We sell pool equipment through dealers, and they keep asking for an entry-level robot under our own brand. I want a corded one that cleans only the floor of a family pool, up to about 10 by 5 m, within a two-hour cycle. Plan on 10,000 a year, made for us under contract, at no more than €240 landed. We pay for the tools, so don't be free with them. The maker is a typical appliance contractor with moulding, machining, sheet metal and assembly, its own toolroom, and suppliers for castings, rubber, foam, extrusions, springs, motors and boards.

It should move 15 m³ of water an hour, catch dirt down to 0.1 mm and hold 2.5 litres of debris, which can weigh 4 kg wet. The owner empties it from above, without tools and without turning it over. It has to fit a 530 x 500 x 320 mm carton and weigh under 11 kg dry without its cable. People lift it out by one handle while it's full of water, so allow 200 N there, and it should drain within ten seconds. They'll also tug the cable; 60 N mustn't reach the connector.

The poolside supply is already chosen: 24 V, 150 W and 7 A at peak, with 18 m of four-core floating cable, 6.5 mm across its sheath. The robot lives in chlorinated or salt water and in the sun, and its electrics must be IP68 at 3 m. A 12 mm test finger mustn't reach anything that spins behind the water outlet. Dealers want to change the parts that wear on the floor with just a screwdriver.

The designer's answer:

**What the pool asks for**

Fifteen cubic metres an hour is 4.2 l/s. A clean filter costs little pressure, so I allow 0.05 bar for a dirty one. That is 21 W in the water. The supply gives 150 W for everything, so pump and drives must share about 6 A. The hardest mechanical case comes at the end of the cycle, when one hand lifts 200 N of robot and water.

**Where the dirt goes**

A bag under the belly is the cheapest filter. Spread over a 330 x 215 mm belly, 2.5 litres makes it 35 mm thick, and the owner has to turn the robot over to empty it. I put two cassettes above the rollers instead, each under its own lid. Water enters two belly nozzles, rises through ducts and inlet flaps into the cassettes, passes outward through 90 micron mesh and leaves at the top. Each cassette holds about 291 x 46 x 112 mm, or 1.5 litres.

The nozzles slide 10 mm. Raised, their edge is 19.5 mm off the floor, which lets leaves in. Lowered, it is at 9.5 mm, and the speed under the edge doubles from 0.3 to 0.6 m/s for sand.

**One dry block for three motors**

Three separate motor housings would need three covers and three cable entries. One block of glass-filled polypropylene needs one cover, one socket and three shaft seals. The two gearmotors lie end to end with the pump motor upright between them: 104 + 63 + 104 = 271 mm in a 288 mm room. The cover closes on a 3 mm O-ring in a 2.3 mm deep groove, a squeeze of 23%, under 16 screws.

**Pump and outlet**

High flow at low head suits a propeller. Mine is 71 mm across with 48 mm pitch, and a 75 W motor turns it directly at 2,800 rpm. Without slip it would move about 8.5 l/s, twice the need. It runs in a duct with about 2 mm of tip clearance.

The outlet has 21 radial vanes. The largest round bar that passes between them is about 7.9 mm, so a 12 mm finger is stopped, and a child's test finger of 8.6 mm too. Sixteen vanes would leave 10.5 mm and let the child's through. The jet leaves at 1.4 m/s and presses the robot down with 4.2 kg/s x 1.4 m/s = 6 N.

With a cassette out, a hand could reach the propeller from below. A guard of 1 mm stainless sheet therefore stands on four posts of the motor block, just under the duct. Its 24 spokes leave gaps of about 7.5 mm, and the slot between guard and duct is 4 mm. It needs no mould, and goes on before the propeller.

**Grip and steering**

One drive motor would be cheaper, but it couldn't steer. A motor for each roller would add two shaft seals. I use one gearmotor a side, with a toothed track to that side's front and rear rollers, and steer by skidding. The rollers wear PVA foam, 105 mm across, which stands on the floor while the track lugs stay 11 mm clear of it.

The motor shafts are 132 mm up and the track wheels 76 mm. A 17 to 39 tooth gear pair bridges the 56 mm and brings 80 rpm down to 35. The foam then runs at 15 m/min. Each wheel has 2.7 N m, which pulls the track with 56 N and gives 39 N at the floor, 77 N for both sides. Under water only 13 to 16 N presses the robot down, jet included, so the foam slips long before a motor stalls. The surplus is for grit and track tension.

Without guide rollers the track would wrap the wheel by about 24 degrees, two teeth. Two guides on its back raise that to 99 degrees, nearly nine teeth, for a peak pull of 91 N.

Gears and guide rollers are acetal, because nylon swells in water and would close the 0.3 mm backlash. Axles are 316 stainless, 8 mm thick, and the track wheels, guides and rollers run on wet plain bearings.

**A brush without a motor**

An eccentric on one track wheel moves 8 mm each way. A rocker turns that into about 18 degrees of brush swing each way. A light spring, 0.47 N/mm compressed 5.2 mm, holds the brush on the floor with 2.5 N.

**Lifting and draining**

Each handle is screwed to a side panel, which is held by two upright ribs of the body and a bridge over the shaft slot. In an upward pull, three screws share the 200 N, about 67 N each, and the bar's overhang also pulls outward on the bridge with 90 N. Rubber flaps cover windows in the floor and end walls. Suction shuts them, and the weight of water opens them when the robot leaves the pool. The inlet flaps fall shut and keep the dirt in.

Two foam floats under the deck, 0.38 litres together, keep the robot upright as it sinks.

**Plastics and tools**

At 10,000 a year moulding pays for nearly every plastic piece. The hard outer pieces of the top and sides are ASA, apart from the polycarbonate lids; most of the others are ABS, polypropylene or acetal. To save tools, the robot repeats itself when turned half round. One tool each makes both side panels, side covers, lids, frames, cassettes and large gears. The end shells share one too, and the rear shell only gets an extra drilled hole. Roller tubes are sawn from extruded ABS, since a 161 mm tube needs no mould.

**Cable and board**

The floating cable runs unbroken through a rubber washer, a clamp on the body and a grommet to an angled plug on the block. One board carries the motor switches, current sensing and a gyroscope. Sensing current instead of fitting encoders helps the cost. The wires have enough slack for the cover to lie 100 mm off while connected.

**Assembly and service**

The block is closed and air-tested first, then screwed into the body. Underside, gears, rollers and tracks follow with the body on its back, then the side plates with bushings and corner caps already on. The deck, outlet and lid frames form one top, held by four screws that are reached under the lids. A track comes off after two side cover screws and four plate screws.

**Check against the brief**

- **Carton:** met, at 474 x 441 x 280 mm in 530 x 500 x 320 mm.
- **Mass:** 9.5 kg by estimate, to be weighed.
- **Debris:** met on volume, at twice 1.5 or about 3 litres, filled to the brim. The 4 kg is 20 N a cassette, to be tested.
- **Dirt size:** missed so far; to be tested once sealed. The mesh is 90 micron, but a 0.3 mm gap round each cassette's inlet spigot, and a rim that only rests on its cover, let a little water past it, and 0.1 mm dirt with it. Each cassette needs a rubber lip round its spigot and another round its rim, which make it harder to push home. How the lid presses both lips down has to be worked out, and so has the room for the upper one: on its inner side the rim overlaps the cover's rib slots by only 0.3 mm.
- **Emptying from above without tools:** met. Two finger catches free each lid, which opens 120 degrees, and the cassette lifts out by its handle.
- **Pool floor:** intakes spanning 269 mm at 15 m/min sweep 4 m² a minute, so 50 m² takes 13 minutes a pass. Real coverage is to be tested.
- **Flow, and IP68 at 3 m:** to be tested. So is the heat, since about 50 W must leave through a plastic case.
- **Chlorine, salt and sun:** not shown. ASA suits the sun and 316 the water, but the brush spring is 304 and the flap clips are 301, which can pit in salt water, so both must change to 316. The lids need a UV-stabilised grade, and the acetal, which strong chlorine attacks, a long soak test.
- **Power:** to be measured in steady running, since 4 A and twice 1 A at 24 V make 144 W, only 4% under the limit. If all three motors reached their current limits at once, 5 A and twice 1.65 A, they would draw 199 W. The controller therefore holds the total to 150 W / 24 V = 6.25 A by slowing the pump, at some cost in suction. The voltage lost in 18 m of cable is to be measured, and so is the starting peak, against the supply's 7 A.
- **Handle at 200 N and cable at 60 N:** to be tested, the handle also with the robot hanging tilted from it, which pulls it more outward.
- **Draining:** about 5 s by estimate, to be tested.
- **Test finger:** met at the outlet, and on the suction side for the propeller, for a 12 mm finger and a child's of 8.6 mm. Missed so far for the pump shaft: with a cassette out, a finger can touch the 12 mm of it that spin bare between the seal's boss and the guard. The boss must grow by 7 mm, which leaves a slot of 5 mm. A toddler's, 5.6 mm across and 44 mm long, passes the vanes, but the blades lie 49 mm below their top. It also passes the guard, which is only 11 mm from the blades, so the supply must be off before a lid is opened, and the label still to be made for the recess in each lid must say so. The flow that vanes and guard cost is to be measured.
- **Wear parts:** met for the brush, with two screws, and the tracks, with six each. The foam must stretch over a 74 mm flange, or the whole roller is changed; to be tried.
- **Cost:** not costed against the €240 landed; quotes for parts, tools and freight are needed before release. Repeated tools, brushed motors, wet bearings and no encoders serve it.

Weak spots: the robot weighs only 0.7 to 1 kg under water, the difference of two large numbers, so a lighter build could float: the first ones must be weighed in water, and the floats trimmed if need be. Sand will wear the open bearings, so their life has to be tested in gritty water. A clogged cloth bows the cassette walls by some millimetres. If its weld then tears or the cassette jams in a trial, the uprights must be made stiffer.

The model that follows doesn't yet have the cassette lips or the taller seal boss under the pump guard. Please don't release it for tooling until they are in. The current cap is software, and the 316 spring and clips need no mould, so the tools needn't wait for them, but the first robots sold must have all three.

design.py (build123d, millimetres) builds the pieces and their assembly, and ends with product, the parts list, where each made piece names the folder of its shop programs. Its other words: bodies: what moves as one, the first standing still; joins: how the copies of a body hold; joints: a tree, each at 0 in the pose drawn; after: joints that move first; holds_by: the pair that keeps a setting, or hand, or load; lifted: off the floor for this move; stops: copies that meet at the end of a range; couples: gears, screws, belts and cables; followers: pushed along until they touch; rolls: how it runs on the floor; springs: their two ends; cables: drawn only; order: each copy with the way it comes from, and how far; show: about six seconds of the product at work; comes_out: pulls right out; along: threaded on before the wire is fixed; pushed: stays until it is moved on; limbs: a latch, tab or flap that bends as part of its piece; carries: the load of its use; yearly: how many are made in a year; spec: the ratings, loads, sizes and flows of such a product; turn: leaves its place by turning; drives: what moves each axis. Part 1 of 4:

FILE: design.py
"""Corded, tracked pool-cleaning robot. X runs along the rollers, Y is the travel, Z is up."""

import functools
import math

from build123d import *


# ---- Mouldings in general
WALL, THIN, DRAFT = 3, 2.5, 0.75
SEAM = 0.2  # each piece stands this far back from a seam line
SIDES = (1, -1)
CORNER_R, ROOT_R = 1.5, 1.2  # inside corners between full walls, and of thin walls, ribs and bosses
SHUT_OFF = 3  # the lean of faces along which one half of a mould shuts on the other
PILOT = 0.8  # of a thread-forming screw's diameter

# ---- Hull: each face is crowned by two radii
TOP_Z, TOP_RADII = 279.5, (550, 1090)
FLANK_X, FLANK_Z, FLANK_RADII = 203, 165, (400, 750)
FACE_Y, FACE_Z, FACE_RADII = 205, 175, (300, 2400)
CHIN_Z, CHIN_RADII = 82, (420, 1200)
SHOULDER_R, FACE_R = 35, 5
DECK_Y = 81
DECK_X, PANEL_X = 81, 139
CHIN_Y = 177
CHIN_FOOT = 121.8
WAIST = [(0, 145), (81, 156), (163, 173), (CHIN_Y, 150)]  # seam between the shells and the side covers

# ---- End shells
LOUVRE_Y, LOUVRE_BOW, LOUVRE_DEPTH, LOUVRE_DRAFT = 182, 1600, 4, 3
LOUVRE_HALF, LOUVRE_TOP, LOUVRE_SILL = 160, 231, 152
SLAT_Z, SLAT_PITCH, SLATS, SLAT_T = 160, 8.5, 8, 2.4
RIB_PITCH, RIB_PAIR, RIB_T = 65, 6, 1.8
DRAIN_X, DRAIN_AHEAD, DRAIN_D = (-125, -87, -58, -29, 0, 29, 58, 87, 125), 6, 2
VENTS, VENT_D = [(41, 186), (124, 186), (168, 179)], 5
WING_LINE, WING_LINE_Y, LINE_W, LINE_DEPTH = [(DECK_Y, 222), (200, 198)], 123, 0.8, 0.4
SHELL_POSTS, SHELL_PEG_D = [(151, 220), (100, 143)], 3  # the upper two go over pegs of the body
SHELL_SCREWS = [(97.5, 178.5, 218.5), (-97.5, 178.5, 218.5), (0, CHIN_Y + SEAM, 116.5)]  # driven from outside, under the brow and the chin
WASHER_Y, WASHER_Z, WASHER_D = 121, 196, 42
WASHER_HOLE, WASHER_LIP, WASHER_SINK = 24, (28, 2), 0.3  # the hull's crown falls 0.3 to the hole's edge

# ---- Side panels and handles
SCOOP_HALF = 62
PANEL_SCREW_Z, PANEL_SCREW_X = 165, 195
PANEL_EAR_Y, PANEL_EAR_Z, PANEL_EAR_X, PANEL_LINE_Z = 72, 214, 190, 208
HANDLE_X, HANDLE_ROOT, HANDLE_GRIP = 226, 170, 197
HANDLE_TIP = 226.5  # a narrow flat on the bar's lower edge takes the gate
HANDLE_LOW, HANDLE_ROOT_Z, HANDLE_SLOPE = 243, 263, 21
HANDLE_BOSS_X, HANDLE_BOSS_Y, HANDLE_SEAT_Z = 182, 72, 243

# ---- Side covers and corner caps
COVER_X, COVER_Z, COVER_RADII = 230, 108, (750, 3500)
COVER_IN, FENDER_Z, FENDER_FALL, NOSE_Y, NOSE_R = 163, 131, 7, 206, 45
HUMP_Y, HUMP_R, HUMP_ROWS = 83, 7, [(184, 149, 165), (218, 138, 140), (232, 125.5, 125)]  # x, height in the middle and at the ends
HUMP_BLEND = [(186, 88.2, 129.2, 9), (226, 85.1, 124.9, 2)]  # x, y and z of the hump's foot, and the blend's reach
NECK = [(191, 100, 0), (186, 125), (177, 154, 12), (150, 166, 0)]  # the blend from the hull down to the mudguard, in plan
LABEL, LID_LABEL, LABEL_DEPTH = (52, 128, 52, 102), (-36, 36, 136, 153), 0.4
SKIRT_Z, SKIRT_NOTCH_Y, SKIRT_NOTCH_Z, TIP_Z = 39, 46, 50, 66
SKIRT_BEAD, SKIRT_RIB_Y = (0.8, 7), 56
COVER_SCREW_Y, COVER_SCREW_Z, COVER_SEAT_X = 29, 108, 222
CAP_IN, CAP_OUT, CAP_R = 214, 237, 9
CAP_BOSSES, CAP_BOSS_D = [(155, 71), (183, 48)], 6.6  # screwed from inside the side plate

# ---- Deck, outlet and lids
OUTLET_D, DUCT_D, VANES, VANE_T, VANE_H, HUB_D = 82, 74, 21, 1.6, 14, 22  # the vanes stop a child's test finger, 8.6 mm across
GRILLE_Z, DUCT_FOOT = 274.5, 204
DUCT_EAR_R, DUCT_EAR_Z, DUCT_EARS = 48, 262, (30, 150, 270)
TONGUE_X, TONGUE_W, TONGUE_HOLE = 103, 24, 8
DECK_SCREW_X, DECK_SCREW_Y, GUTTER_Z = (55, 110), 73, 252
FLOAT_X, FLOAT_Z, FLOAT_SIZE = 109.5, 233.5, (50, 128, 30)  # it cleans the floor only: they keep it upright as it sinks, and leave it 1 kg under water
FRAME_X, FRAME_FRONT_X, FRAME_Y, FRAME_RIM = 179, 161, 180, 4
MOUTH_X, MOUTH_Y = 156, (101, 163)
FRAME_SCREW = (164, 110)
HINGE_X, HINGE_Y, HINGE_Z, HINGE_PIN, KNUCKLE_D = 98, 93, 265.5, (2, 12), 5.6
LID_X, LID_Y, LID_OPEN, LID_VENT = 172.5, 88, 120, (92.5, 4)
CATCH_Y, CATCH_W, CATCH_TOP, CATCH_LUG = 127, 10, 253, (4, 1.2)
CATCH_X, CATCH_FOOT, CATCH_T, CATCH_BARB, KEEPER_X, KEEPER_Z = 159.6, 233.1, 1.35, 1, 167.5, 244
HOLD_DOWN_X, HOLD_DOWN_Y, HOLD_DOWN_GAP = 151, (131, 152), 0.1  # the lid's ribs over the cassette's rim
HEELS, HEEL_X, HEEL_PITCH, HEEL_T, HEEL_PAD, HEEL_TIP = 4, 3.5, 10, 2.2, 2.5, [(-4.7, -3.55), (-3, -4.5)]  # on each side of the air hole; the tip is given from the hinge

# ---- Rollers and tracks
AXLE_D, AXLE_L, AXLE_Y, AXLE_CHAMFER = 8, 410, 168, 0.8
FOAM_D, FOAM_X = 105, (12, 161)
AXLE_Z = FOAM_D / 2
TUBE_D, TUBE_WALL, TUBE_X, TUBE_KEY = 62, 2.5, (11, 172), (8, 8)
FOAM_BORE, FLOOD_R, FLOOD_D = 60, 20.5, 8  # the sleeve is stretched on, and the tube floods through its ends
FLANGE_D, HUB_END = 74, 189.5
TRACK_X, TRACK_BAND, TRACK_TOOTH, LUG_H, LUG_W = (185, 207), 3, 3, 3.5, 7
PULLEY_TEETH, WHEEL_TEETH, TRACK_TEETH, LUGS = 24, 32, 98, 42
TRACK_STRETCH = 1  # the track is moulded this far inside each wheel, which makes it 1 % short
PLAY = 0.3  # wet plain bearings, on the diameter

# ---- Side drives
MODULE, PINION_TEETH, GEAR_TEETH, BACKLASH = 2, 17, 39, 0.3
GEAR_Z, GEAR_X = 76, (174, 182)
MOTOR_Z = GEAR_Z + MODULE * (PINION_TEETH + GEAR_TEETH) / 2
STUB_D, STUB_SPIGOT, STUB_X, STUB_CHAMFER = 8, 6, (158.5, 163, 216), 0.5
ECCENTRIC_D, THROW, ECCENTRIC_ANGLE = 30, 8, 33
PLATE_X, PLATE_R, PLATE_TOP, POST_X, POST_Y, POST_D = 208, 36, 120, 181, 94, 16
GUIDE_Y, GUIDE_Z, GUIDE_D, JOURNAL_D, JOURNAL_END = 65, 105, 30, 10.4, 209.5
BUSH_D, BUSH_FLAT, BUSH_LEAD = 14, 5.5, 1.6
DRIVE_PIN, DRIVE_PIN_X = (3, 18), 167.3

# ---- Body
TUB_X, TUB_Y, TUB_Z, TUB_RIM, TUB_R = 162, 168.5, 230, 2.4, 6.5
BELLY_Y, BELLY_Z, FLOOR_Z, ARCH_R = 109, 22, 40, 59
SHELF_Z, SHELF_Y = 118, (64.5, 140)
SPRUE_X, CHAMBER_SPRUE_X, SPRUE_D = -16, 56, 5
SPRUE_POCKET = (10, 0.8)  # in the bottom cover, under the stub of the body's sprue
DRAIN_WINDOWS, DRAIN_WINDOW, FLAP_PEGS, FLAP_PEG_Z = (-84, -28, 28, 84), (48, 160, 190), (-104, -52, 0, 52, 104), 204
FLOOR_WINDOWS, FLOOR_WINDOW, FLOOR_PEG_Y = (-127.5, -100.5, -73.5, -46.5), (22, 69, 95), 60
SKIRT_SLOTS, SKIRT_SLOT_W = (20, 56, 92, 128), 26
BRIDGE_SCREW_Y, BRIDGE_SEAT_X = 30, 174
SPINE_X, SPINE_T = 180, 2.6  # the upright ribs that carry the handles
CABLE_D, CABLE_Y, CABLE_Z = 6.5, 45, 165
CLAMP_Y, CLAMP_SPAN, CLAMP_W, CLAMP_T, CLAMP_BITE = PANEL_EAR_Y, 20, 12, 3.5, 0.6  # on a spine, behind the side panel
CABLE_X = CLAMP_BITE - CABLE_D / 2 - SPINE_X
CHAMBER_Z, CHAMBER_RIB, CHAMBER_POST, AIR_VENT, AIR_VENT_D = TUB_Z + THIN, 100.5, (45, 28), (110, 50), 4

# ---- Underside
BOTTOM_X, BOTTOM_Y = 165, 107.5
INTAKE_X, INTAKE_Y, INTAKE_POST, NOZZLE_TRAVEL = (6.5, 134.5), (67, 95), (70.5, 45), 10
NOZZLE_SEAL_T, NOZZLE_SEAL_ROOM, NOZZLE_GRIP = 2, 1.6, 0.35
BOTTOM_SCREW, BOTTOM_WELL = (150, 78), (-22, 96)
BRUSH_L, BRUSH_W, BRUSH_ANGLE, BRUSH_SCREW_X, BRUSH_HUB = 260, 19, -15, 123, 10
BRUSH_DROP, BRUSH_RISE, BRUSH_BUSH_Z = 3, 2, 31.5  # the brush floats in its bush, and a spring presses it on the floor
CRANK_R, CRANK_PIN, CRANK_Z = 27.5, 6, BRUSH_BUSH_Z + BRUSH_DROP
SPRING_D, SPRING_WIRE, SPRING_COILS, SPRING_FREE, SPRING_FITTED = 14.4, 0.8, 3, 13, 7.8
ROCKER_X, ROCKER_Z, ROCKER_POST, ROCKER_HUB, ROCKER_W, ROCKER_PLAY, FORK_X = 100, 26, 8, 13.6, 24, 0.2, 168
GUARD_X, GUARD_SEAT, GUARD_SCREW_Y, GUARD_SCREW_Z = (165.4, 180.5), 170, 90, 33

# ---- Filter cassettes
CASSETTE_X, CASSETTE_Y, CASSETTE_Z, CASSETTE_WALL = 147, (106, 155), (SHELF_Z + THIN + 0.3, CHAMBER_Z + THIN), 2
CASSETTE_RIBS, CLOTH_T = 72, 0.5
BARS, BAR_W = (-CASSETTE_RIBS, 0, CASSETTE_RIBS), 13  # the uprights behind the cloth, as wide as their ribs need
BAR_RIBS, BAR_RIB_T, BAR_RIB_OUT, BAR_RIB_RAMP = (-5, 0, 5), 2, 3.5, 8  # on the clean side, against the pressure on a clogged cloth
BAR_NOTCH_W, BAR_NOTCH_PLAY = 17, 0.3  # the ribs' way through the chamber cover, which the cassette's rim shuts
SPIGOT_L, FUNNEL, CASSETTE_PLAY = 8, 3, 0.5
FLAP_PEG_D, FLAP_T = 4, 1.5  # drain flaps and inlet flaps, stiff enough to bridge their openings under the water's head
INLET_X, INLET_Y, INLET_PEGS, INLET_PEG_Y = (14, 127), (112, 132), (25, 70.5, 116), 144

# ---- Motor block
BLOCK_X, BLOCK_Y, BLOCK_FOOT, BLOCK_SEAM, BLOCK_TOP, BLOCK_FLANGE = 144, 34, 48.5, 53, 175, (157, 51, 4)
BLOCK_SCREWS, BLOCK_MOUNT, BLOCK_SCREW_Y, BLOCK_END_SCREW = (30, 88, 144), 118, 45.5, (153.3, 27)
GASKET_CORD, GROOVE, GASKET_R = 3, (3.9, 2.3), 8  # face groove for a 3 mm O-ring to ISO 3601-2
LIMITER, LIMITER_HEAD, LIMITER_CORD, LIMITER_GLAND = (6, 5), (11, 1), 1.5, (8.4, 2)  # steel sleeves take the motor screws' pull, and O-rings seal them
SHAFT_D, SHAFT_FLAT, SHAFT_TAP, MOTOR_PILOT, MOTOR_PCD = 8, 3, 9, 16, 42
SEAL = (8, 22, 7)  # seat for a rotary shaft seal to ISO 6194
SHAFT_SLOT = SEAL[1] / 2 + 3.3  # half the slot in the body that takes the seal's boss
GEARMOTOR_D, GEARMOTOR_L, DRIVE_SHAFT_L = 52, 104, 35
PUMP_D, PUMP_L, PUMP_SHAFT_L = 63, 100, 50
PROPELLER_D, PROPELLER_PITCH, PROPELLER_Z, BLADES = 71, 48, 212, 3
PUMP_GUARD_Z, PUMP_GUARD_T, PUMP_GUARD_POST = 199, 1, 30
PUMP_GUARD_RINGS, PUMP_GUARD_SPOKES = (5.5, 12, 38, 40), (24, 1.5)  # radii of the inner and outer ring; number and width of the spokes
SOCKET_D, LEAD_X, LEAD_ANGLE, LEAD_PLUG = 16, -64, 135, (24, 25)  # hole for an M16 x 1.5 panel socket; its plug's outlet, and how far out and up that is
BLOCK_LIP = 10
BOARD_SIZE, BOARD_AT, BOARD_HOLES, BOARD_CORNER = (100, 60, 1.6), (-92, 0, 61), (45.5, 25.5), 3
PLUG_PITCH = {"VH": 3.96, "NV": 5}  # JST headers; the pump's is of another series, so that its lead and a gearmotor's can't be swapped
PLUGS = {"supply": (30, -23, "VH"), "left": (-30, 23, "VH"), "right": (33, 23, "VH"), "pump": (2, 23, "NV")}


# ---- Sketches and plain shapes
def across(x):
    """Sketch plane at x, with Y to the right and Z up."""
    return Plane.YZ.offset(x)


def facing(y):
    """Sketch plane at y, with X to the right and Z up; it looks toward -Y."""
    return Plane.XZ.offset(-y)


def level(z):
    return Plane.XY.offset(z)


def outline(*points, grow=0):
    """A closed outline. (u, v, r) is a corner with its radius; (u, v) is a point that the arc between two corners passes."""
    edges, count = [], len(points)
    if sum(p[0] * q[1] - q[0] * p[1] for p, q in zip(points, points[1:] + points[:1])) < 0:
        points = points[::-1]
    for k, p in enumerate(points):
        a, b = points[(k + 1) % count], points[(k + 2) % count]
        if len(p) == 3:
            edges.append(Edge.make_line(p[:2], a[:2]) if len(a) == 3 else Edge.make_three_point_arc(p[:2], a, b[:2]))
    face = Face(Wire(edges))
    for u, v, r in (p for p in points if len(p) == 3 and p[2]):
        face = face.fillet_2d(r, [min(face.vertices(), key=lambda c: math.dist((c.X, c.Y), (u, v)))])
    if grow:
        grown = face.outer_wire().offset_2d(grow, kind=Kind.INTERSECTION).edges()
        face = Face(Wire([e if e.geom_type in (GeomType.LINE, GeomType.CIRCLE) else Edge.make_three_point_arc(e @ 0, e @ 0.5, e @ 1) for e in grown]))
    return face if Plane(face).z_dir.Z > 0 else -face


def polygon(*points):
    return outline(*[(*p, 0) for p in points])


def mirrored(*half):
    """The points of one half of an outline, followed by their images about u = 0."""
    return [*half, *[(-p[0], *p[1:]) for p in reversed(half) if p[0]]]


def oblong(u0, u1, v0, v1, r=0):
    (u0, u1), (v0, v1) = sorted((u0, u1)), sorted((v0, v1))
    return outline((u0, v0, r), (u1, v0, r), (u1, v1, r), (u0, v1, r))


def disc(d, u=0, v=0):
    return Face(Wire.make_circle(d / 2, Plane((u, v, 0))))


def block(x0, x1, y0, y1, z0, z1):
    return Solid.make_box(abs(x1 - x0), abs(y1 - y0), abs(z1 - z0), Plane((min(x0, x1), min(y0, y1), min(z0, z1))))


def lean(height, draft=DRAFT):
    return height * math.tan(math.radians(draft))


def peg(at, way, length, d, draft=DRAFT):
    """A boss, pin or hole that is d across at its start and narrows by its draft."""
    plane = Plane(at, z_dir=way)
    return Solid.make_cone(d / 2, d / 2 - lean(length, draft), length, plane) if draft else Solid.make_cylinder(d / 2, length, plane)


def turned(*profile, at=(0, 0, 0), way=(0, 0, 1)):
    """A round body from its half section, given as (radius, height)."""
    return Plane(at, z_dir=way) * Solid.revolve(Plane.XZ * polygon(*profile), 360, Axis.Z)


def polar(r, angle):
    return r * math.cos(math.radians(angle)), r * math.sin(math.radians(angle))


def both(places):
    return [(s * p[0], *p[1:]) for p in places for s in SIDES]


X, Y, Z = Vector(1, 0, 0), Vector(0, 1, 0), Vector(0, 0, 1)


def fin(foot, height, side):
    """A drafted rib that stands on the face "foot", cut to the outline "side"."""
    across_it = side.normal_at() * 250
    return Solid.extrude_taper(foot, foot.normal_at() * height, 0.55) & Solid.extrude(Pos(-across_it) * side, across_it * 2)


def inside_corners(shape):
    """The sharp edges where two faces meet in a hollow."""
    sides = {}
    for face in shape.faces():
        for edge in face.edges():
            sides.setdefault(edge, []).append((face.normal_at(edge @ 0.5), edge % 0.5))
    return ShapeList(edge for edge, pair in sides.items() if len(pair) == 2 and pair[0][0].cross(pair[1][0]).dot(pair[0][1]) < -0.4)


def roots(shape, *walls):
    """The inside corners where ribs and bosses stand on these planes."""
    lies_in = lambda edge, wall: all(wall.contains(edge @ k, 0.001) for k in (0, 0.3, 1))
    return inside_corners(shape).filter_by(lambda edge: any(lies_in(edge, wall) for wall in walls))


def corners_within(shape, radius):
    """The inside corners of a wheel that lie nearer to the X axis than this."""
    return inside_corners(shape).filter_by(lambda edge: math.hypot((edge @ 0.5).Y, (edge @ 0.5).Z) < radius)


def beyond(apex, out, along, radii, reach, inset):
    """All that lies outside a crowned face: an arc along one way, revolved across the other."""
    first, second = (r - inset for r in radii)
    apex, sag = Vector(apex) - out * inset, first - math.sqrt(first**2 - reach**2)
    axis, swing = Axis(apex - out * second, along), math.degrees(270 / second)
    section = Plane(apex, x_dir=along, z_dir=along.cross(out)) * outline((-reach, -sag, 0), (0, 0), (reach, -sag, 0), (reach, 60, 0), (-reach, 60, 0))
    return Solid.revolve(section, 2 * swing, axis).rotate(axis, -swing)


def over_top(inset):
    return beyond((0, 0, TOP_Z), Z, Y, TOP_RADII, 230, inset)


def top_z(x, y):
    return TOP_Z - x**2 / (2 * TOP_RADII[1]) - y**2 / (2 * TOP_RADII[0])


def face_y(x, z):
    return FACE_Y - x**2 / (2 * FACE_RADII[1]) - (z - FACE_Z) ** 2 / (2 * FACE_RADII[0])


@functools.cache
def hull(inset=0):
    """The pillow from which shells, panels, deck and lids are cut."""
    with BuildPart() as part:
        extrude(level(70) * oblong(-210, 210, -210, 210), 220)
        add(over_top(inset), mode=Mode.SUBTRACT)
        add(beyond((0, 0, CHIN_Z), -Z, Y, CHIN_RADII, 230, inset), mode=Mode.SUBTRACT)
        add([beyond((s * FLANK_X, 0, FLANK_Z), X * s, Z, FLANK_RADII, 130, inset) for s in SIDES], mode=Mode.SUBTRACT)
        fillet([e for e in part.edges() if e.bounding_box().size.Y > 400], SHOULDER_R - inset)
        add([beyond((0, s * FACE_Y, FACE_Z), Y * s, Z, FACE_RADII, 110, inset) for s in SIDES], mode=Mode.SUBTRACT)
        fillet([e for e in part.edges() if e.bounding_box().size.Y < 60], max(FACE_R - inset, 1))
    return part.part


# ---- The outer shells
@functools.cache
def below_waist(grow):
    """The side covers' share of the hull."""
    middle, deck, crest, chin = WAIST
    edge = outline(middle, (*deck, 0), (*crest, 14), (*chin, 20), (CHIN_Y, 20, 0), *mirrored((*deck, 0), (*crest, 14), (*chin, 20), (CHIN_Y, 20, 0))[4:], grow=grow)
    return Solid.extrude(across(-250) * edge, X * 500)


def frame_plan(inset=0):
    corner = FRAME_Y - 5
    return outline((0, FRAME_Y), *mirrored((FRAME_FRONT_X, corner, 10), (FRAME_X - 6, CATCH_Y), (FRAME_X, DECK_Y, 8)), grow=-inset)


def louvre_y(x):
    return LOUVRE_Y - x**2 / (2 * LOUVRE_BOW)


def behind_louvres(ahead=0):
    """The louvres are bowed; this lies behind them."""
    ends = louvre_y(180) + ahead
    return Solid.extrude(level(100) * outline((-180, 100, 0), (180, 100, 0), (180, ends, 0), (0, LOUVRE_Y + ahead), (-180, ends, 0)), Z * 150)


@functools.cache
def louvre_recess(grow):
    half = [(LOUVRE_HALF - 6, LOUVRE_TOP - 13, 24), (LOUVRE_HALF, 180), (LOUVRE_HALF - 2, LOUVRE_SILL + 3, 20)]
    plan = outline((0, LOUVRE_TOP), *half, (0, LOUVRE_SILL), *mirrored(*half)[3:], grow=grow)
    return facing(FACE_Y + 2) * Solid.extrude_taper(plan, Z * (FACE_Y + 2 - louvre_y(180)), LOUVRE_DRAFT)


@functools.cache
def end_shell():
    """Bezel, louvres and wings, built at +Y."""
    with BuildPart() as room:
        add(hull(WALL))
        add(louvre_recess(THIN) - behind_louvres(), mode=Mode.SUBTRACT)
        fillet(room.faces().filter_by(lambda face: face.inner_wires())[0].inner_wires()[0].edges(), ROOT_R)
    with BuildPart() as louvres:
        for z in (SLAT_Z + k * SLAT_PITCH for k in range(SLATS)):
            extrude(-(facing(louvre_y(180) - 1) * oblong(-170, 170, z - SLAT_T / 2, z + SLAT_T / 2)), 17, taper=0.7)
        add(behind_louvres(LOUVRE_DEPTH), mode=Mode.INTERSECT)
        for x in (k * RIB_PITCH + s * RIB_PAIR / 2 for k in range(-2, 3) for s in SIDES):
            extrude(-(facing(louvre_y(x) - 1) * oblong(x - RIB_T / 2, x + RIB_T / 2, 140, 240)), LOUVRE_DEPTH, taper=3)
        add(louvre_recess(THIN / 2), mode=Mode.INTERSECT)
        add(behind_louvres(), mode=Mode.SUBTRACT)
    with BuildPart() as lugs:
        for x, y, z in SHELL_SCREWS:
            reach = LOUVRE_TOP - 5.2 if x else CHIN_FOOT + 1
            extrude(-(facing(y) * outline((x - 7, z - 5, 3), (x + 7, z - 5, 3), (x + 7, reach, 0), (x - 7, reach, 0))), THIN)
    with BuildPart() as bosses:
        add([peg((x, TUB_Y, z), Y, 40, 7.5, -DRAFT) for x, z in both(SHELL_POSTS)])
        add(hull(WALL / 2), mode=Mode.INTERSECT)
    with BuildPart() as lines:
        (y0, z0), (y1, z1) = WING_LINE
        knee = z0 + (z1 - z0) * (WING_LINE_Y - y0) / (y1 - y0)
        extrude(across(-220) * polygon((y0 - 5, z0 + 1), (y1, z1), (y1 + 8, z1), (y1 + 8, z1 + LINE_W), (y1, z1 + LINE_W), (y0 - 5, z0 + 1 + LINE_W)), 440)
        extrude(across(-220) * oblong(WING_LINE_Y, WING_LINE_Y + LINE_W, knee + LINE_W / 2, 270), 440)
        add(hull(LINE_DEPTH), mode=Mode.SUBTRACT)
    with BuildPart() as part:
        add(hull())
        add(block(-220, 220, DECK_Y + SEAM, 220, CHIN_FOOT, 300), mode=Mode.INTERSECT)
        add(lines.part, mode=Mode.SUBTRACT)
        add(louvre_recess(0), mode=Mode.SUBTRACT)
        add(room.part, mode=Mode.SUBTRACT)
        add(below_waist(SEAM) - louvre_recess(THIN + 0.5), mode=Mode.SUBTRACT)
        add(lid_opening(), mode=Mode.SUBTRACT)
        add(louvres.part)
        add([bosses.part, lugs.part])
        add([peg((x, TUB_Y, z), Y, face_y(x, z) - WALL - TUB_Y, SHELL_PEG_D + PLAY, 0.55) for x, z in both(SHELL_POSTS)], mode=Mode.SUBTRACT)
        add([screw_well(at, Y, 4, 4) for at in SHELL_SCREWS], mode=Mode.SUBTRACT)
        add(vent_pins(), mode=Mode.SUBTRACT)
    return part.part


def lid_opening():
    corner = FRAME_Y - 5
    plan = outline((0, FRAME_Y), *mirrored((FRAME_FRONT_X, corner, 10), (FRAME_X - 6, CATCH_Y), (FRAME_X, DECK_Y, 0), (FRAME_X + 1, DECK_Y - 10, 0)), grow=SEAM)
    return Solid.extrude(level(233) * plan, Z * 60)


def vent_pins():
    return [peg((x, y, 290), -Z, 290 - top_z(x, y) + (7 if x * x < 150**2 else 17), VENT_D + lean(100)) for x, y in both(VENTS)]


def drain_holes():
    """Start and direction of each drain hole in the sill."""
    way = Vector(0, -1, -1).normalized()
    return [(Vector(x, louvre_y(x) + DRAIN_AHEAD, LOUVRE_SILL + 1 + 3 * (x / LOUVRE_HALF) ** 2) - way * 4, way) for x in DRAIN_X]


def washer_seat():
    """The plane of the hull where the cable washer sits."""
    out = Vector(-1, WASHER_Y / FLANK_RADII[1], (WASHER_Z - FLANK_Z) / FLANK_RADII[0]).normalized()
    x = FLANK_X - WASHER_Y**2 / (2 * FLANK_RADII[1]) - (WASHER_Z - FLANK_Z) ** 2 / (2 * FLANK_RADII[0])
    return Plane((-x, WASHER_Y, WASHER_Z), x_dir=out.cross(Z), z_dir=out)


@functools.cache
def make_front_shell():
    with BuildPart() as part:
        add(end_shell())
        add([peg(at, way, 10, DRAIN_D, 0) for at, way in drain_holes()], mode=Mode.SUBTRACT)
    return part.part


def make_rear_shell():
    seat = washer_seat()
    with BuildPart() as part:
        add(make_front_shell())
        extrude(seat * disc(WASHER_HOLE), 8, both=True, mode=Mode.SUBTRACT)
    return part.part


@functools.cache
def dents(grow):
    """The side panel's hand scoop, and the pockets for the handle's bosses."""
    with BuildPart() as scoop:
        slope = outline((136, 274, 0), (159, 263, 26), (169, 216, 45), (188, 191, 50), (215, 172, 0), (240, 172, 0), (240, 300, 0), (136, 300, 0), grow=grow)
        extrude(facing(80) * slope, 160)
        extrude(-(across(230) * oblong(-SCOOP_HALF - grow - 1, SCOOP_HALF + grow + 1, 150, 290)), 110, taper=1, mode=Mode.INTERSECT)
        fillet([e for e in scoop.edges() if abs(e.center().Y) > 55 and 140 < e.center().X < 210 and e.center().Z < 275], 10 + grow)
    with BuildPart() as part:
        add(scoop.part)
        for s in SIDES:
            y = s * HANDLE_BOSS_Y
            extrude(across(HANDLE_BOSS_X - 6 - grow) * oblong(y - 5.5 - grow, y + 5.5 + grow, HANDLE_SEAT_Z - grow + lean(6, 0.55), 280), 30, taper=-0.55)
    return part.part


def panel_share():
    """The side panel's outline, drawn along X."""
    middle, deck, crest, chin = WAIST
    plan = outline(middle, *mirrored((*deck, 0), (DECK_Y, 300, 0)), grow=-SEAM)
    with BuildPart() as part:
        extrude(-(across(FLANK_X + 2) * plan), FLANK_X + 2 - PANEL_X - SEAM, taper=0.55)
    return part.part


def panel_wells():
    return [(PANEL_SCREW_X, 0, PANEL_SCREW_Z)] + [(PANEL_EAR_X, s * PANEL_EAR_Y, PANEL_EAR_Z) for s in SIDES]


def make_side_panel():
    with BuildPart() as room:
        add(hull(WALL))
        add(dents(WALL), mode=Mode.SUBTRACT)
        fillet(room.edges(Select.NEW), ROOT_R)
        add([peg(at, X, 12, 12.6, -DRAFT) for at in panel_wells()], mode=Mode.SUBTRACT)
    with BuildPart() as lines:
        for s in SIDES:
            extrude(across(PANEL_EAR_X) * oblong(s * (SCOOP_HALF + 3), s * DECK_Y, PANEL_LINE_Z, PANEL_LINE_Z + LINE_W), 15)
        add(hull(LINE_DEPTH), mode=Mode.SUBTRACT)
    with BuildPart() as part:
        add(hull())
        add(panel_share(), mode=Mode.INTERSECT)
        add(lines.part, mode=Mode.SUBTRACT)
        add(dents(0), mode=Mode.SUBTRACT)
        add(room.part, mode=Mode.SUBTRACT)
        add([screw_well(at, X, 4, 12) for at in panel_wells()], mode=Mode.SUBTRACT)
        add([peg((HANDLE_BOSS_X, s * HANDLE_BOSS_Y, HANDLE_SEAT_Z + 1), -Z, 5, 5.5, 0) for s in SIDES], mode=Mode.SUBTRACT)
    return part.part


def screw_well(at, way, d, depth, floor=THIN):
    """A clearance hole through a floor that starts at "at", and the well for the head over it."""
    head = d + 0.15
    return turned((0, -0.5), (d / 2 + 0.25, -0.5), (d / 2 + 0.25, floor), (head, floor), (head + lean(depth), floor + depth), (0, floor + depth), at=at, way=way)


@functools.cache
def handle_body(inset):
    half = DECK_Y - 0.5
    finger = outline((HANDLE_GRIP, 0), (HANDLE_GRIP - 3, 61, 10), (HANDLE_ROOT - 12, 66, 0), (HANDLE_ROOT - 12, -66, 0), (HANDLE_GRIP - 3, -61, 10), grow=inset)
    up = Vector(-math.sin(math.radians(HANDLE_SLOPE)), 0, math.cos(math.radians(HANDLE_SLOPE)))
    with BuildPart() as part:
        foot = outline((HANDLE_X + 12, 0), (HANDLE_X + 8, half + 0.3, 20), (HANDLE_ROOT - 10, half + 0.3, 0), (HANDLE_ROOT - 10, -half - 0.3, 0), (HANDLE_X + 8, -half - 0.3, 20), grow=-inset)
        head = outline((HANDLE_X - 13, 0), (HANDLE_X - 17, half - 2.5, 18), (HANDLE_ROOT - 9, half - 2.5, 0), (HANDLE_ROOT - 9, -half + 2.5, 0), (HANDLE_X - 17, -half + 2.5, 18), grow=-inset)
        loft([level(205 - inset / 10) * foot, level(290 - inset / 10) * head], ruled=True)
        add(beyond((HANDLE_ROOT, 0, HANDLE_ROOT_Z), up, Y, (900, 3000), 120, inset), mode=Mode.SUBTRACT)
        extrude(level(200) * finger, 95, taper=-1.5, mode=Mode.SUBTRACT)
        fillet([e for e in part.edges() if e.bounding_box().min.Z > 250 and e.bounding_box().max.X > HANDLE_ROOT], 5 - inset)
    return part.part


def under_handle():
    """What is cut from below: the bar's lower edge, and the gussets down the hull."""
    return Solid.extrude(facing(90) * outline((250, HANDLE_LOW, 0), (214, HANDLE_LOW, 14), (200, 228, 14), (199, 210, 0), (150, 210, 0), (150, 190, 0), (250, 190, 0)), -Y * 180)


def under_grip():
    """What is cut from the inner wall: it rises from the bar's lower edge along the arms."""
    return Solid.extrude(facing(67) * outline((HANDLE_GRIP + 8, 200, 0), (HANDLE_GRIP + 8, HANDLE_LOW, 0), (HANDLE_GRIP - 3, HANDLE_LOW, 0), (HANDLE_GRIP - 9, 254, 0), (140, 254, 0), (140, 200, 0)), -Y * 134)


def handle_vent():
    return peg((HANDLE_GRIP + 11, 0, 285), -Z, 13, 3.4)


def make_handle():
    with BuildPart() as inside:
        for y in (-45, -15, 15, 45):
            extrude(level(256) * oblong(HANDLE_GRIP - 3, HANDLE_X + 3, y - 0.7, y + 0.7), 30, taper=-0.55)
        add(handle_body(THIN / 2), mode=Mode.INTERSECT)
    with BuildPart() as bosses:
        for s in SIDES:
            extrude(level(254.5) * oblong(HANDLE_BOSS_X - 3.2, HANDLE_BOSS_X + 3.2, s * (HANDLE_BOSS_Y - 9), s * (HANDLE_BOSS_Y + 9)), 20, taper=-0.55)
        add(hull(-SEAM - 0.3), mode=Mode.SUBTRACT)
        add([peg((HANDLE_BOSS_X, s * HANDLE_BOSS_Y, HANDLE_SEAT_Z), Z, 30, 9.6, -DRAFT) for s in SIDES])
        add(handle_body(THIN / 2), mode=Mode.INTERSECT)
    with BuildPart() as part:
        add(handle_body(0))
        add(handle_body(THIN), mode=Mode.SUBTRACT)
        add(under_handle(), mode=Mode.SUBTRACT)
        add(under_grip(), mode=Mode.SUBTRACT)
        add(block(HANDLE_ROOT + 4, HANDLE_TIP, -90, 90, 200, 290), mode=Mode.INTERSECT)
        add(hull(-SEAM), mode=Mode.SUBTRACT)
        add(inside.part)
        add(bosses.part)
        add([peg((HANDLE_BOSS_X, s * HANDLE_BOSS_Y, HANDLE_SEAT_Z), Z, 18.5, 5 * PILOT, 0.55) for s in SIDES], mode=Mode.SUBTRACT)
        add(handle_vent(), mode=Mode.SUBTRACT)
    return part.part


@functools.cache
def fender(inset):
    """The side cover's mudguard with its hump, built at +X."""

    def profile(x):
        out = COVER_X - x
        top, nose = FENDER_Z + lean(out, FENDER_FALL) - 1.04 * inset, NOSE_Y + lean(out, 1.5) - inset
        fall = lambda y: top - y**2 / (2 * TOP_RADII[0])
        return across(x) * outline(*mirrored((HUMP_Y - 15, fall(HUMP_Y) - 12, 0), (HUMP_Y - 10, fall(HUMP_Y - 10) - 3, 0), (HUMP_Y, fall(HUMP_Y), 0), (150, fall(150)), (nose, fall(nose), NOSE_R - inset), (nose, 20 + inset, 0)))

    def hump(x, middle, ends):
        top_y, foot_y = HUMP_Y + 1 - (COVER_X - x) / 5, HUMP_Y + 8 + (COVER_X - x) / 6
        return across(x - inset * 0.55) * outline((0, middle - inset * 0.85), *mirrored((top_y - inset, ends - inset * 0.85, HUMP_R - inset), (foot_y - inset, 100, 0)))

    with BuildPart() as part:
        loft([profile(COVER_IN - 8), profile(COVER_X + 2)], ruled=True)
        loft([hump(*row) for row in HUMP_ROWS])
        add(beyond((COVER_X, 0, COVER_Z), X, Z, COVER_RADII, 100, inset), mode=Mode.SUBTRACT)
        edges = [e for e in part.edges() if e.bounding_box().min.X > COVER_X - 14 and e.center().Z > 25]
        fillet(edges, max(2 - inset, ROOT_R))
    return part.part


@functools.cache
def cover_body(inset):
    with BuildPart() as part:
        add(hull(inset))
        extrude(level(105) * outline(*NECK, *[(p[0], -p[1], *p[2:]) for p in reversed(NECK)], grow=-inset), 35)
        add(block(COVER_IN - 6, 220, -220, 220, 60, 200), mode=Mode.INTERSECT)
        add(fender(inset))
    return part.part


def cap_plan(grow=0):
    return outline((143, 33, 22), (143, 99, 19), (186, 84, 34), (202, 56, 20), (197, 33, 19), grow=grow)


def roller_arch(side):
    """What the mudguard's nose leaves open over a roller."""
    arch = outline((150, 40, 0), (214.5, 40, 0), (213, 80, 14), (176, 88, 24), (COVER_IN - 1, 108, 0), (150, 108, 0))
    return Solid.extrude(facing(side * 195 + 35) * arch, -Y * 70)


def cover_share():
    """The side cover's outline, drawn along X."""
    middle, deck, crest, chin = WAIST
    plan = outline(middle, *mirrored((*deck, 0), (*crest, 14), (*chin, 20), (CHIN_Y, 121, 0), (220, 121, 0), (220, TIP_Z, 0), (170, TIP_Z, 0), (170, SKIRT_Z, 0), (SKIRT_NOTCH_Y + 8, SKIRT_Z, 4), (SKIRT_NOTCH_Y, SKIRT_NOTCH_Z, 4)), grow=-SEAM)
    with BuildPart() as part:
        extrude(-(across(COVER_X + 2) * plan), COVER_X + 2 - COVER_IN, taper=0.55)
        for s in SIDES:
            add(roller_arch(s), mode=Mode.SUBTRACT)
            cap = across(CAP_IN - 1) * cap_plan(0.3)
            extrude(cap if s > 0 else cap.mirror(Plane.XZ), 30, dir=X, mode=Mode.SUBTRACT)
    return part.part


def make_side_cover():
    wells = [(COVER_SEAT_X, s * COVER_SCREW_Y, COVER_SCREW_Z) for s in SIDES]
    with BuildPart() as label:
        extrude(across(COVER_X - 10) * oblong(*LABEL, 3), 12)
        add(beyond((COVER_X, 0, COVER_Z), X, Z, COVER_RADII, 100, LABEL_DEPTH), mode=Mode.INTERSECT)
    with BuildPart() as bead:
        proud, high = SKIRT_BEAD
        for s in SIDES:
            extrude(across(COVER_X - 12) * oblong(s * (SKIRT_NOTCH_Y - 2), s * 165, SKIRT_Z - 2, SKIRT_Z + high), 13, taper=1)
        add(beyond((COVER_X, 0, COVER_Z), X, Z, COVER_RADII, 100, -proud), mode=Mode.SUBTRACT)
    with BuildPart() as ribs:
        for s in SIDES:
            extrude(across(CAP_IN + 0.3) * oblong(s * SKIRT_RIB_Y - 0.8, s * SKIRT_RIB_Y + 0.8, SKIRT_Z + 3, COVER_Z - 12), 16, taper=-0.55)
        add(beyond((COVER_X, 0, COVER_Z), X, Z, COVER_RADII, 100, WALL / 2), mode=Mode.SUBTRACT)
    with BuildPart() as blends:
        loft([across(x) * Pos(y, z) * outline((*polar(reach, 113), 0), polar(reach / 5, 50), (*polar(reach, -13), 0), (*polar(1, 230), 0)) for x, y, z, reach in HUMP_BLEND], ruled=True)
        mirror(about=Plane.XZ)
    with BuildPart() as part:
        add([cover_body(0), bead.part, blends.part])
        add(cover_share(), mode=Mode.INTERSECT)
        add(cover_body(WALL), mode=Mode.SUBTRACT)
        add(ribs.part)
        add(label.part, mode=Mode.SUBTRACT)
        add([peg(at, X, 6, 12.6, -DRAFT) for at in wells])
        add([screw_well(at, X, 4, 12) for at in wells], mode=Mode.SUBTRACT)
    return part.part


@functools.cache
def cap_body(inset):
    with BuildPart() as part:
        extrude(across(CAP_IN - inset) * cap_plan(-inset), CAP_OUT - CAP_IN, taper=2)
        fillet(part.faces().sort_by(Axis.X)[-1].edges(), CAP_R - inset)
    return part.part


@functools.cache
def make_cap():
    with BuildPart() as part:
        add(cap_body(0))
        add(cap_body(THIN), mode=Mode.SUBTRACT)
        foot = PLATE_X + WALL
        for y, z in CAP_BOSSES:
            add(peg((foot, y, z), X, CAP_OUT - foot - 1.5, CAP_BOSS_D, -0.55))
            add(peg((foot, y, z), X, CAP_OUT - foot - WALL, 3 * PILOT + 0.1, 0.55), mode=Mode.SUBTRACT)
    return part.part


def make_mirrored_cap():
    with BuildPart() as part:
        add(make_cap().mirror(Plane.XZ))
    return part.part


# ---- Deck, outlet and lids
def tongue_plan(grow):
    tip, half = -TONGUE_X - TONGUE_W / 2, TONGUE_W / 2
    corners = [(DECK_X, DECK_Y, 0), (-DECK_X, DECK_Y, 0), (-DECK_X, half, 4), (tip, half, half - 0.5), (tip, -half, half - 0.5), (-DECK_X, -half, 4), (-DECK_X, -DECK_Y, 0), (DECK_X, -DECK_Y, 0)]
    return outline(*corners, grow=grow)


@functools.cache
def deck_share(name):
    """The outline of the deck, of its plain end plate or of the hatch."""
    side = -1 if name == "hatch" else 1
    with BuildPart() as part:
        if name == "deck":
            extrude(-(level(TOP_Z + 1) * tongue_plan(-SEAM)), 22, taper=1)
        else:
            extrude(-(level(TOP_Z + 1) * oblong(side * (DECK_X + SEAM), side * (PANEL_X - SEAM), SEAM - DECK_Y, DECK_Y - SEAM)), 22, taper=1)
        if name == "hatch":
            extrude(-(level(TOP_Z + 2) * tongue_plan(SEAM / 2)), 25, taper=-1, mode=Mode.SUBTRACT)
    return part.part


def deck_bosses(places):
    """Screw bosses that hang from the deck's skin, given as (x, y, foot), and their pilots."""
    tall = [top_z(x, y) - z for x, y, z in places]
    return [peg(at, Z, h - 1.5, 6.2, -DRAFT) for at, h in zip(places, tall)], [peg(at, Z, h - 2.3, 3 * PILOT + 0.1, 0.55) for at, h in zip(places, tall)]


def make_deck():
    places = [(x, s * DECK_SCREW_Y, GUTTER_Z) for x in (DECK_SCREW_X[0], -DECK_SCREW_X[0]) for s in SIDES]
    bosses, pilots = deck_bosses(places + [(*polar(DUCT_EAR_R, a), DUCT_EAR_Z + THIN) for a in DUCT_EARS])
    well = (-TONGUE_X, 0, top_z(TONGUE_X, 0))
    with BuildPart() as part:
        add(deck_share("deck"))
        add(over_top(0), mode=Mode.SUBTRACT)
        add(hull(WALL), mode=Mode.SUBTRACT)
        add(peg((0, 0, GRILLE_Z), Z, 2.6, DUCT_D + 7, -20))
        add(turned((0, GRILLE_Z - 1), (DUCT_D / 2, GRILLE_Z - 1), (DUCT_D / 2, GRILLE_Z + 0.6), (OUTLET_D / 2 + 1, TOP_Z), (0, TOP_Z)), mode=Mode.SUBTRACT)
        add(turned((0, -5.5), (4.5, -5.5), (6.5, -2), (0, -2), at=well))
        add(turned((0, -3.3), (2.5, -3.3), (TONGUE_HOLE / 2 + 0.5, 1), (0, 1), at=well), mode=Mode.SUBTRACT)
        add(bosses)
        add(pilots, mode=Mode.SUBTRACT)
    return part.part


def deck_end(name, side):
    bosses, pilots = deck_bosses([(side * DECK_SCREW_X[1], s * DECK_SCREW_Y, GUTTER_Z) for s in SIDES])
    w, l, h = FLOAT_SIZE
    pocket = lambda grow: level(FLOAT_Z + h - 9) * oblong(side * FLOAT_X - w / 2 - grow, side * FLOAT_X + w / 2 + grow, -l / 2 - grow, l / 2 + grow)
    with BuildPart() as fence:
        extrude(pocket(0.8), 25, taper=-0.55)
        extrude(pocket(-0.7), 25, taper=0.55, mode=Mode.SUBTRACT)
        add(over_top(WALL / 2), mode=Mode.SUBTRACT)
        if name == "hatch":
            extrude(level(FLOAT_Z) * tongue_plan(1.5), 50, taper=0.55, mode=Mode.SUBTRACT)
    with BuildPart() as part:
        add(deck_share(name))
        add(over_top(0), mode=Mode.SUBTRACT)
        add(hull(WALL), mode=Mode.SUBTRACT)
        add([fence.part, *bosses])
        add(pilots, mode=Mode.SUBTRACT)
    return part.part


def make_deck_plate():
    return deck_end("plate", 1)


def make_hatch():
    return deck_end("hatch", -1)


def make_float():
    with BuildPart() as part:
        Box(*FLOAT_SIZE, align=(Align.CENTER, Align.CENTER, Align.MIN))
    return part.part


def make_discharge_nozzle():
    bore, waist = DUCT_D / 2, GRILLE_Z - VANE_H
    with BuildPart() as part:
        wall = [(bore + 0.15, GRILLE_Z), (bore, waist), (bore + 0.55, DUCT_FOOT + 2), (bore + 1.5, DUCT_FOOT), (bore + 2.7, DUCT_FOOT), (bore + 3.3, DUCT_EAR_Z), (bore + 3.15, GRILLE_Z)]
        add(turned(*wall))
        add(turned((0, GRILLE_Z + 1), (HUB_D / 2 - 1.5, GRILLE_Z + 0.8), (HUB_D / 2, GRILLE_Z - 0.5), (HUB_D / 2 + 0.2, waist), (HUB_D / 2 - 2, waist), (HUB_D / 2 - 2.2, GRILLE_Z - 1.6), (0, GRILLE_Z - 1.4)))
        for k in range(VANES):
            extrude(level(waist) * Rot(Z=360 * k / VANES) * oblong(HUB_D / 2 - 1, bore + 1.5, -VANE_T / 2 - 0.15, VANE_T / 2 + 0.15), VANE_H - 0.8, taper=0.6)
        for a in DUCT_EARS:
            extrude(level(DUCT_EAR_Z) * Rot(Z=a) * outline((bore + 1.5, -5, 0), (DUCT_EAR_R + 5, -5, 3), (DUCT_EAR_R + 5, 5, 3), (bore + 1.5, 5, 0)), THIN, taper=1)
        add([peg((*polar(DUCT_EAR_R, a), DUCT_EAR_Z), Z, THIN, 3.4, 0) for a in DUCT_EARS], mode=Mode.SUBTRACT)
    return part.part


def mouth_plan(grow=0):
    return oblong(-MOUTH_X - grow, MOUTH_X + grow, MOUTH_Y[0] - grow, MOUTH_Y[1] + grow, 3 + grow / 2)


def frame_wells():
    return [(x, y, CHAMBER_Z) for x, y in both([FRAME_SCREW])]


def hinge_bores(depth):
    """Start and direction of the pin holes, from the ends."""
    return [((s * (HINGE_X + depth / 2), HINGE_Y, HINGE_Z), (-s, 0, 0)) for s in SIDES]


def knuckle(x0, x1, foot, splay):
    r = KNUCKLE_D / 2
    side = outline((HINGE_Y - r - splay, foot, 0), (HINGE_Y + r + splay, foot, 0), (HINGE_Y + r, HINGE_Z + r, r - 0.2), (HINGE_Y - r, HINGE_Z + r, r - 0.2))
    ends = polygon((x0 - lean(HINGE_Z - foot, 0.55), foot), (x1 + lean(HINGE_Z - foot, 0.55), foot), (x1 - lean(5, 0.55), HINGE_Z + 5), (x0 + lean(5, 0.55), HINGE_Z + 5))
    return Solid.extrude(across(x0 - 1) * side, X * (x1 - x0 + 2)) & Solid.extrude(facing(HINGE_Y + 9) * ends, -Y * 18)


def gutter_plan(grow):
    return oblong(-FRAME_X + FRAME_RIM - grow + 0.2, FRAME_X - FRAME_RIM + grow - 0.2, DECK_Y + 2.9 - grow, MOUTH_Y[0] - 2.4 + grow, 2 + grow)

def make_lid_frame():
    ledge = THIN + 0.2
    with BuildPart() as under:
        extrude(level(GUTTER_Z - THIN) * oblong(-FRAME_X, FRAME_X, DECK_Y - 1, MOUTH_Y[0] - 1), 30, taper=-0.55)
        add([peg(at, Z, 35, 12.2, -DRAFT) for at in frame_wells()])
        for s in SIDES:
            extrude(level(KEEPER_Z) * oblong(s * (KEEPER_X - 1), s * (KEEPER_X + 3.5), CATCH_Y - CATCH_W / 2 - 0.5, CATCH_Y + CATCH_W / 2 + 0.5), 8, taper=-0.55)
    with BuildPart() as lugs:
        thick, proud = CATCH_LUG
        for s in SIDES:
            for y in (CATCH_Y + k * (CATCH_W / 2 + 1 + thick / 2) for k in SIDES):
                extrude(level(KEEPER_Z) * oblong(s * (FRAME_X - 13), s * FRAME_X, y - thick / 2, y + thick / 2), 12, taper=1)
        add(hull(-proud), mode=Mode.INTERSECT)
        add(hull(1), mode=Mode.SUBTRACT)
    with BuildPart() as room:
        add(hull(ledge + THIN))
        extrude(-(level(TOP_Z) * mouth_plan(THIN + 0.4)), TOP_Z - CHAMBER_Z, taper=0.55, mode=Mode.SUBTRACT)
        fillet(room.edges(Select.NEW).filter_by(lambda edge: edge.bounding_box().min.Z > CHAMBER_Z + 1), ROOT_R)
        add(under.part, mode=Mode.SUBTRACT)
    with BuildPart() as gutter:
        extrude(-(level(TOP_Z) * gutter_plan(0)), TOP_Z - GUTTER_Z, taper=0.55)
        fillet(gutter.edges().group_by(Axis.Z)[0], ROOT_R)
    with BuildPart() as recess:
        extrude(-(level(TOP_Z) * frame_plan(FRAME_RIM - 0.2)), 45, taper=0.55)
        add(hull(ledge), mode=Mode.SUBTRACT)
        fillet(recess.edges(Select.NEW), ROOT_R)
    with BuildPart() as part:
        extrude(level(CHAMBER_Z) * frame_plan(), TOP_Z - CHAMBER_Z, taper=0.55)
        add(hull() + lugs.part, mode=Mode.INTERSECT)
        add(room.part, mode=Mode.SUBTRACT)
        add(recess.part, mode=Mode.SUBTRACT)
        add(gutter.part, mode=Mode.SUBTRACT)
        extrude(-(level(TOP_Z) * mouth_plan(0.4)), TOP_Z - CHAMBER_Z + 1, taper=0.55, mode=Mode.SUBTRACT)
        extrude(level(GUTTER_Z - THIN) * oblong(-DECK_SCREW_X[1] - 10, DECK_SCREW_X[1] + 10, DECK_SCREW_Y - 6, DECK_Y + 1.5), THIN, taper=1)
        fillet(roots(part, level(GUTTER_Z), level(GUTTER_Z - THIN)).filter_by(Axis.X).filter_by(lambda edge: edge.length > DECK_X), ROOT_R)
        for x in (s * HINGE_X + k * 4.5 for s in SIDES for k in SIDES):
            add(knuckle(x - 1.5, x + 1.5, GUTTER_Z - 0.5, 0.3))
        add([peg(at, way, 14, HINGE_PIN[0] - 0.05, 0) for at, way in hinge_bores(14)], mode=Mode.SUBTRACT)
        add([screw_well(at, Z, 4, 30) for at in frame_wells()], mode=Mode.SUBTRACT)
        add([peg((s * x, DECK_SCREW_Y, GUTTER_Z), -Z, THIN, 3.4, 0) for x in DECK_SCREW_X for s in SIDES], mode=Mode.SUBTRACT)
        add(catch_slots(), mode=Mode.SUBTRACT)
        for s in SIDES:
            extrude(-(level(KEEPER_Z) * oblong(s * (KEEPER_X - 1), s * (KEEPER_X + CATCH_BARB + 0.6), CATCH_Y - CATCH_W / 2 - 0.8, CATCH_Y + CATCH_W / 2 + 2)), 5, taper=-0.55, mode=Mode.SUBTRACT)
    return part.part


def catch_slots():
    """The catches swing down through these; their barbs snap under the outer edges."""
    low = KEEPER_Z - 6
    plans = [oblong(s * (CATCH_X - 0.4), s * (KEEPER_X - lean(6, 0.55)), CATCH_Y - CATCH_W / 2 - 0.8, CATCH_Y + 15) for s in SIDES]
    return [Solid.extrude_taper(level(low) * plan, Z * 20, -0.55) for plan in plans]


@functools.cache
def lid_share():
    with BuildPart() as part:
        extrude(-(level(TOP_Z) * Pos(0, -0.5) * frame_plan(FRAME_RIM + 0.3)), 45, taper=0.55)
        add(block(-LID_X, LID_X, LID_Y, 200, 200, 300), mode=Mode.INTERSECT)
        for s in SIDES:
            add(block(s * (HINGE_X - 6.6), s * (HINGE_X + 19), 0, HINGE_Y + 3.6, 200, 300), mode=Mode.SUBTRACT)
            add(block(s * (CATCH_X + CATCH_T - 0.2), s * FRAME_X, CATCH_Y - CATCH_W / 2 - 1, CATCH_Y + CATCH_W / 2 + 1, 200, 300), mode=Mode.SUBTRACT)
    return part.part


def ear_slots(way):
    """Each hinge ear has a slot from above (1) beside a slot from below (-1); together they hold the pin."""
    r = HINGE_PIN[0] / 2 + 0.1
    slot = Pos(HINGE_Y, HINGE_Z) * outline((-r, 0, 0), (0, -way * r), (r, 0, 0), (r + 0.1, way * 4, 0), (-r - 0.1, way * 4, 0))
    end = lambda v: lean(v, SHUT_OFF)
    spans = [polygon(*[(s * (HINGE_X - way * u), HINGE_Z + way * v) for u, v in ((end(5), -5), (3 - end(5), -5), (3 + end(5), 5), (-end(5), 5))]) for s in SIDES]
    return [Solid.extrude(across(-FRAME_X) * slot, X * 2 * FRAME_X) & Solid.extrude(facing(HINGE_Y + 5) * span, -Y * 10) for span in spans]


def catch_section():
    """A U-shaped spring. Its barb holds square under the keeper until a finger presses the free end inward."""
    inner, outer, t, slant = CATCH_X, KEEPER_X - 0.25, CATCH_T, 0.25
    ledge, barb, root = KEEPER_Z - 0.15, KEEPER_X + CATCH_BARB, top_z(CATCH_X + t, CATCH_Y + CATCH_W / 2) - 0.1
    outside = [(inner, root, 0), (inner + slant, CATCH_FOOT, 2.4), (outer - slant, CATCH_FOOT, 2.4), (outer - 0.05, ledge - 3.6, 0), (barb, ledge - 0.6, 0), (barb, ledge, 0), (outer, ledge, 0), (outer - 0.12, CATCH_TOP, 0.5)]
    inside = [(outer - t, CATCH_TOP, 0.5), (outer - t - slant, CATCH_FOOT + t, 1.1), (inner + t + slant, CATCH_FOOT + t, 1.1), (inner + t, root, 0)]
    return outline(*outside, *inside)


def catch_width():
    """The catches narrow toward their feet."""
    half = lambda z: CATCH_W / 2 + lean(z - CATCH_TOP, SHUT_OFF)
    low = CATCH_FOOT - 1
    return Solid.extrude(across(-FRAME_X) * Pos(CATCH_Y, 0) * polygon(*mirrored((half(low), low), (half(TOP_Z), TOP_Z))), X * 2 * FRAME_X)


def lid_vent():
    return peg((0, LID_VENT[0], HINGE_Z), Z, TOP_Z - HINGE_Z, LID_VENT[1], -DRAFT)


def make_lid():
    r = KNUCKLE_D / 2
    with BuildPart() as fittings:
        extrude(level(CASSETTE_Z[1] + HOLD_DOWN_GAP) * oblong(HOLD_DOWN_X - 0.8, HOLD_DOWN_X + 0.8, *HOLD_DOWN_Y), 20, taper=-DRAFT)
        add(over_top(THIN / 2), mode=Mode.SUBTRACT)
        add(Solid.extrude(facing(CATCH_Y - CATCH_W) * catch_section(), Y * 2 * CATCH_W) & catch_width())
        mirror(about=Plane.YZ)
    with BuildPart() as pad:  # thickens the edge that bears on the open stop
        reach = HEEL_X + HEEL_PITCH * HEELS
        extrude(level(HINGE_Z) * oblong(-reach, reach, LID_Y + 0.1, HINGE_Y + 4.2, 2), 10, taper=-DRAFT)
        add(over_top(THIN + HEEL_PAD), mode=Mode.INTERSECT)
        add(over_top(THIN / 2), mode=Mode.SUBTRACT)
    with BuildPart() as label:
        extrude(level(245) * oblong(*LID_LABEL, 2), 25)
        add(over_top(LABEL_DEPTH), mode=Mode.INTERSECT)
    with BuildPart() as part:
        add(lid_share())
        add(hull(), mode=Mode.INTERSECT)
        add(hull(THIN), mode=Mode.SUBTRACT)
        add(label.part, mode=Mode.SUBTRACT)
        add([fittings.part, pad.part])
        add(lid_vent(), mode=Mode.SUBTRACT)
        top = top_z(HINGE_X, HINGE_Y + 6)
        ear = outline((HINGE_Y - r, HINGE_Z - r, r - 0.3), (HINGE_Y + 1.5, HINGE_Z - r, 0), (HINGE_Y + 6, top - 1.8, 0), (HINGE_Y + 6, top - 0.6, 0), (HINGE_Y + 1.5, HINGE_Z + r, 0), (HINGE_Y - r, HINGE_Z + r, r - 0.3))
        for s in SIDES:
            extrude(across(s * HINGE_X) * ear, 2.6, both=True)
        add(ear_slots(1), mode=Mode.SUBTRACT)
        add(ear_slots(-1), mode=Mode.SUBTRACT)
        add([heel(s * (HEEL_X + HEEL_PITCH * k)) for k in range(HEELS) for s in SIDES])
    return part.part


def heel(x):
    """A rib under the lid's edge. Fully open, it bears on the gutter's wall, and the lid's back on the frame's rim."""
    back, front = LID_Y + 0.1, HINGE_Y + 4.5
    side = polygon(*[(HINGE_Y + u, HINGE_Z + v) for u, v in HEEL_TIP], (front, top_z(x, front) - 2), (back, top_z(x, back) - 1.5))
    half, foot = HEEL_T / 2, HEEL_T / 2 - lean(14)
    ends = polygon((x - foot, HINGE_Z - 7), (x + foot, HINGE_Z - 7), (x + half, HINGE_Z + 7), (x - half, HINGE_Z + 7))
    return Solid.extrude(across(x - HEEL_T) * side, X * 2 * HEEL_T) & Solid.extrude(facing(HINGE_Y + 9) * ends, -Y * 18)


def make_cable_washer():
    """Buttons into the shell and guards the floating cable's bend; its bore flares inward."""
    r, bore, neck, (lip, t) = WASHER_D / 2, CABLE_D / 2, WASHER_HOLE / 2, WASHER_LIP
    inner = [(bore, 2), (bore + 1.5, -1), (neck - 3, -WALL - t), (neck, -WALL - t), (lip / 2, -WALL - 0.5), (lip / 2, -WALL), (neck, -WALL), (neck, 0)]
    with BuildPart() as part:
        add(turned(*inner, (r, 0), (r, 2), (r - 1.5, 3.5), (r - 5, 4), (r - 6, 5.5), (r - 8, 6), (bore + 1.5, 6), (bore, 4.5)))
    return part.part


# ---- Tracks, rollers and gears; each is built about the X axis, at its place on the +X side
def track_radii(pitch):
    return PULLEY_TEETH * pitch / (2 * math.pi), WHEEL_TEETH * pitch / (2 * math.pi)


def track_runs(pitch):
    """Slopes of the runs before and after a guide roller, and the lengths of half the loop: wheel, run, guide, run, pulley, lower run."""
    small, large = track_radii(pitch)
    first, second = (GUIDE_Y, GUIDE_Z - GEAR_Z), (AXLE_Y - GUIDE_Y, GUIDE_Z - AXLE_Z)
    down = math.atan2(*first) - math.acos((large + GUIDE_R) / math.hypot(*first))
    out = math.acos((small + GUIDE_R) / math.hypot(*second)) - math.atan2(*second)
    free = lambda centres, r: math.sqrt(math.hypot(*centres) ** 2 - (r + GUIDE_R) ** 2)
    return (down, out), (large * down, free(first, large), GUIDE_R * (down - out), free(second, small), small * (math.pi - out), AXLE_Y)


GUIDE_R = GUIDE_D / 2 + LUG_H + TRACK_BAND / 2  # the guide rollers press on the lugs, and wrap the track round 8 of the wheel's teeth
TRACK_PITCH = 9
for _ in range(12):  # a whole number of teeth closes the loop
    TRACK_PITCH = 2 * sum(track_runs(TRACK_PITCH)[1]) / TRACK_TEETH
PULLEY_R, WHEEL_R = track_radii(TRACK_PITCH)
TRACK_SLOPES, TRACK_RUNS = track_runs(TRACK_PITCH)
PULLEY_PHASE = -math.degrees(TRACK_SLOPES[1] - sum(TRACK_RUNS[:4]) % TRACK_PITCH / PULLEY_R)


def on_track(s, out):
    """The point that lies s along the pitch line from its top, and "out" outside it."""
    side, s = (1 if s >= 0 else -1), abs(s)
    wheel, first, guide, second, pulley, lower = TRACK_RUNS
    if s > sum(TRACK_RUNS):
        return on_track(-side * (2 * sum(TRACK_RUNS) - s), out)
    if s <= wheel + first:
        y, z, r, a, run = 0, GEAR_Z, WHEEL_R, min(s, wheel) / WHEEL_R, max(s - wheel, 0)
        out += TRACK_STRETCH * (2 * run / first - 1)
    elif s <= wheel + first + guide + second:
        s -= wheel + first
        y, z, r, a, run = GUIDE_Y, GUIDE_Z, -GUIDE_R, TRACK_SLOPES[0] - min(s, guide) / GUIDE_R, max(s - guide, 0)
        out += TRACK_STRETCH * (1 - 2 * run / second)
    else:
        s -= wheel + first + guide + second
        y, z, r, a, run = AXLE_Y, AXLE_Z, PULLEY_R, TRACK_SLOPES[1] + min(s, pulley) / PULLEY_R, max(s - pulley, 0)
        out -= TRACK_STRETCH
    return side * (y + (r + out) * math.sin(a) + run * math.cos(a)), z + (r + out) * math.cos(a) - run * math.sin(a)
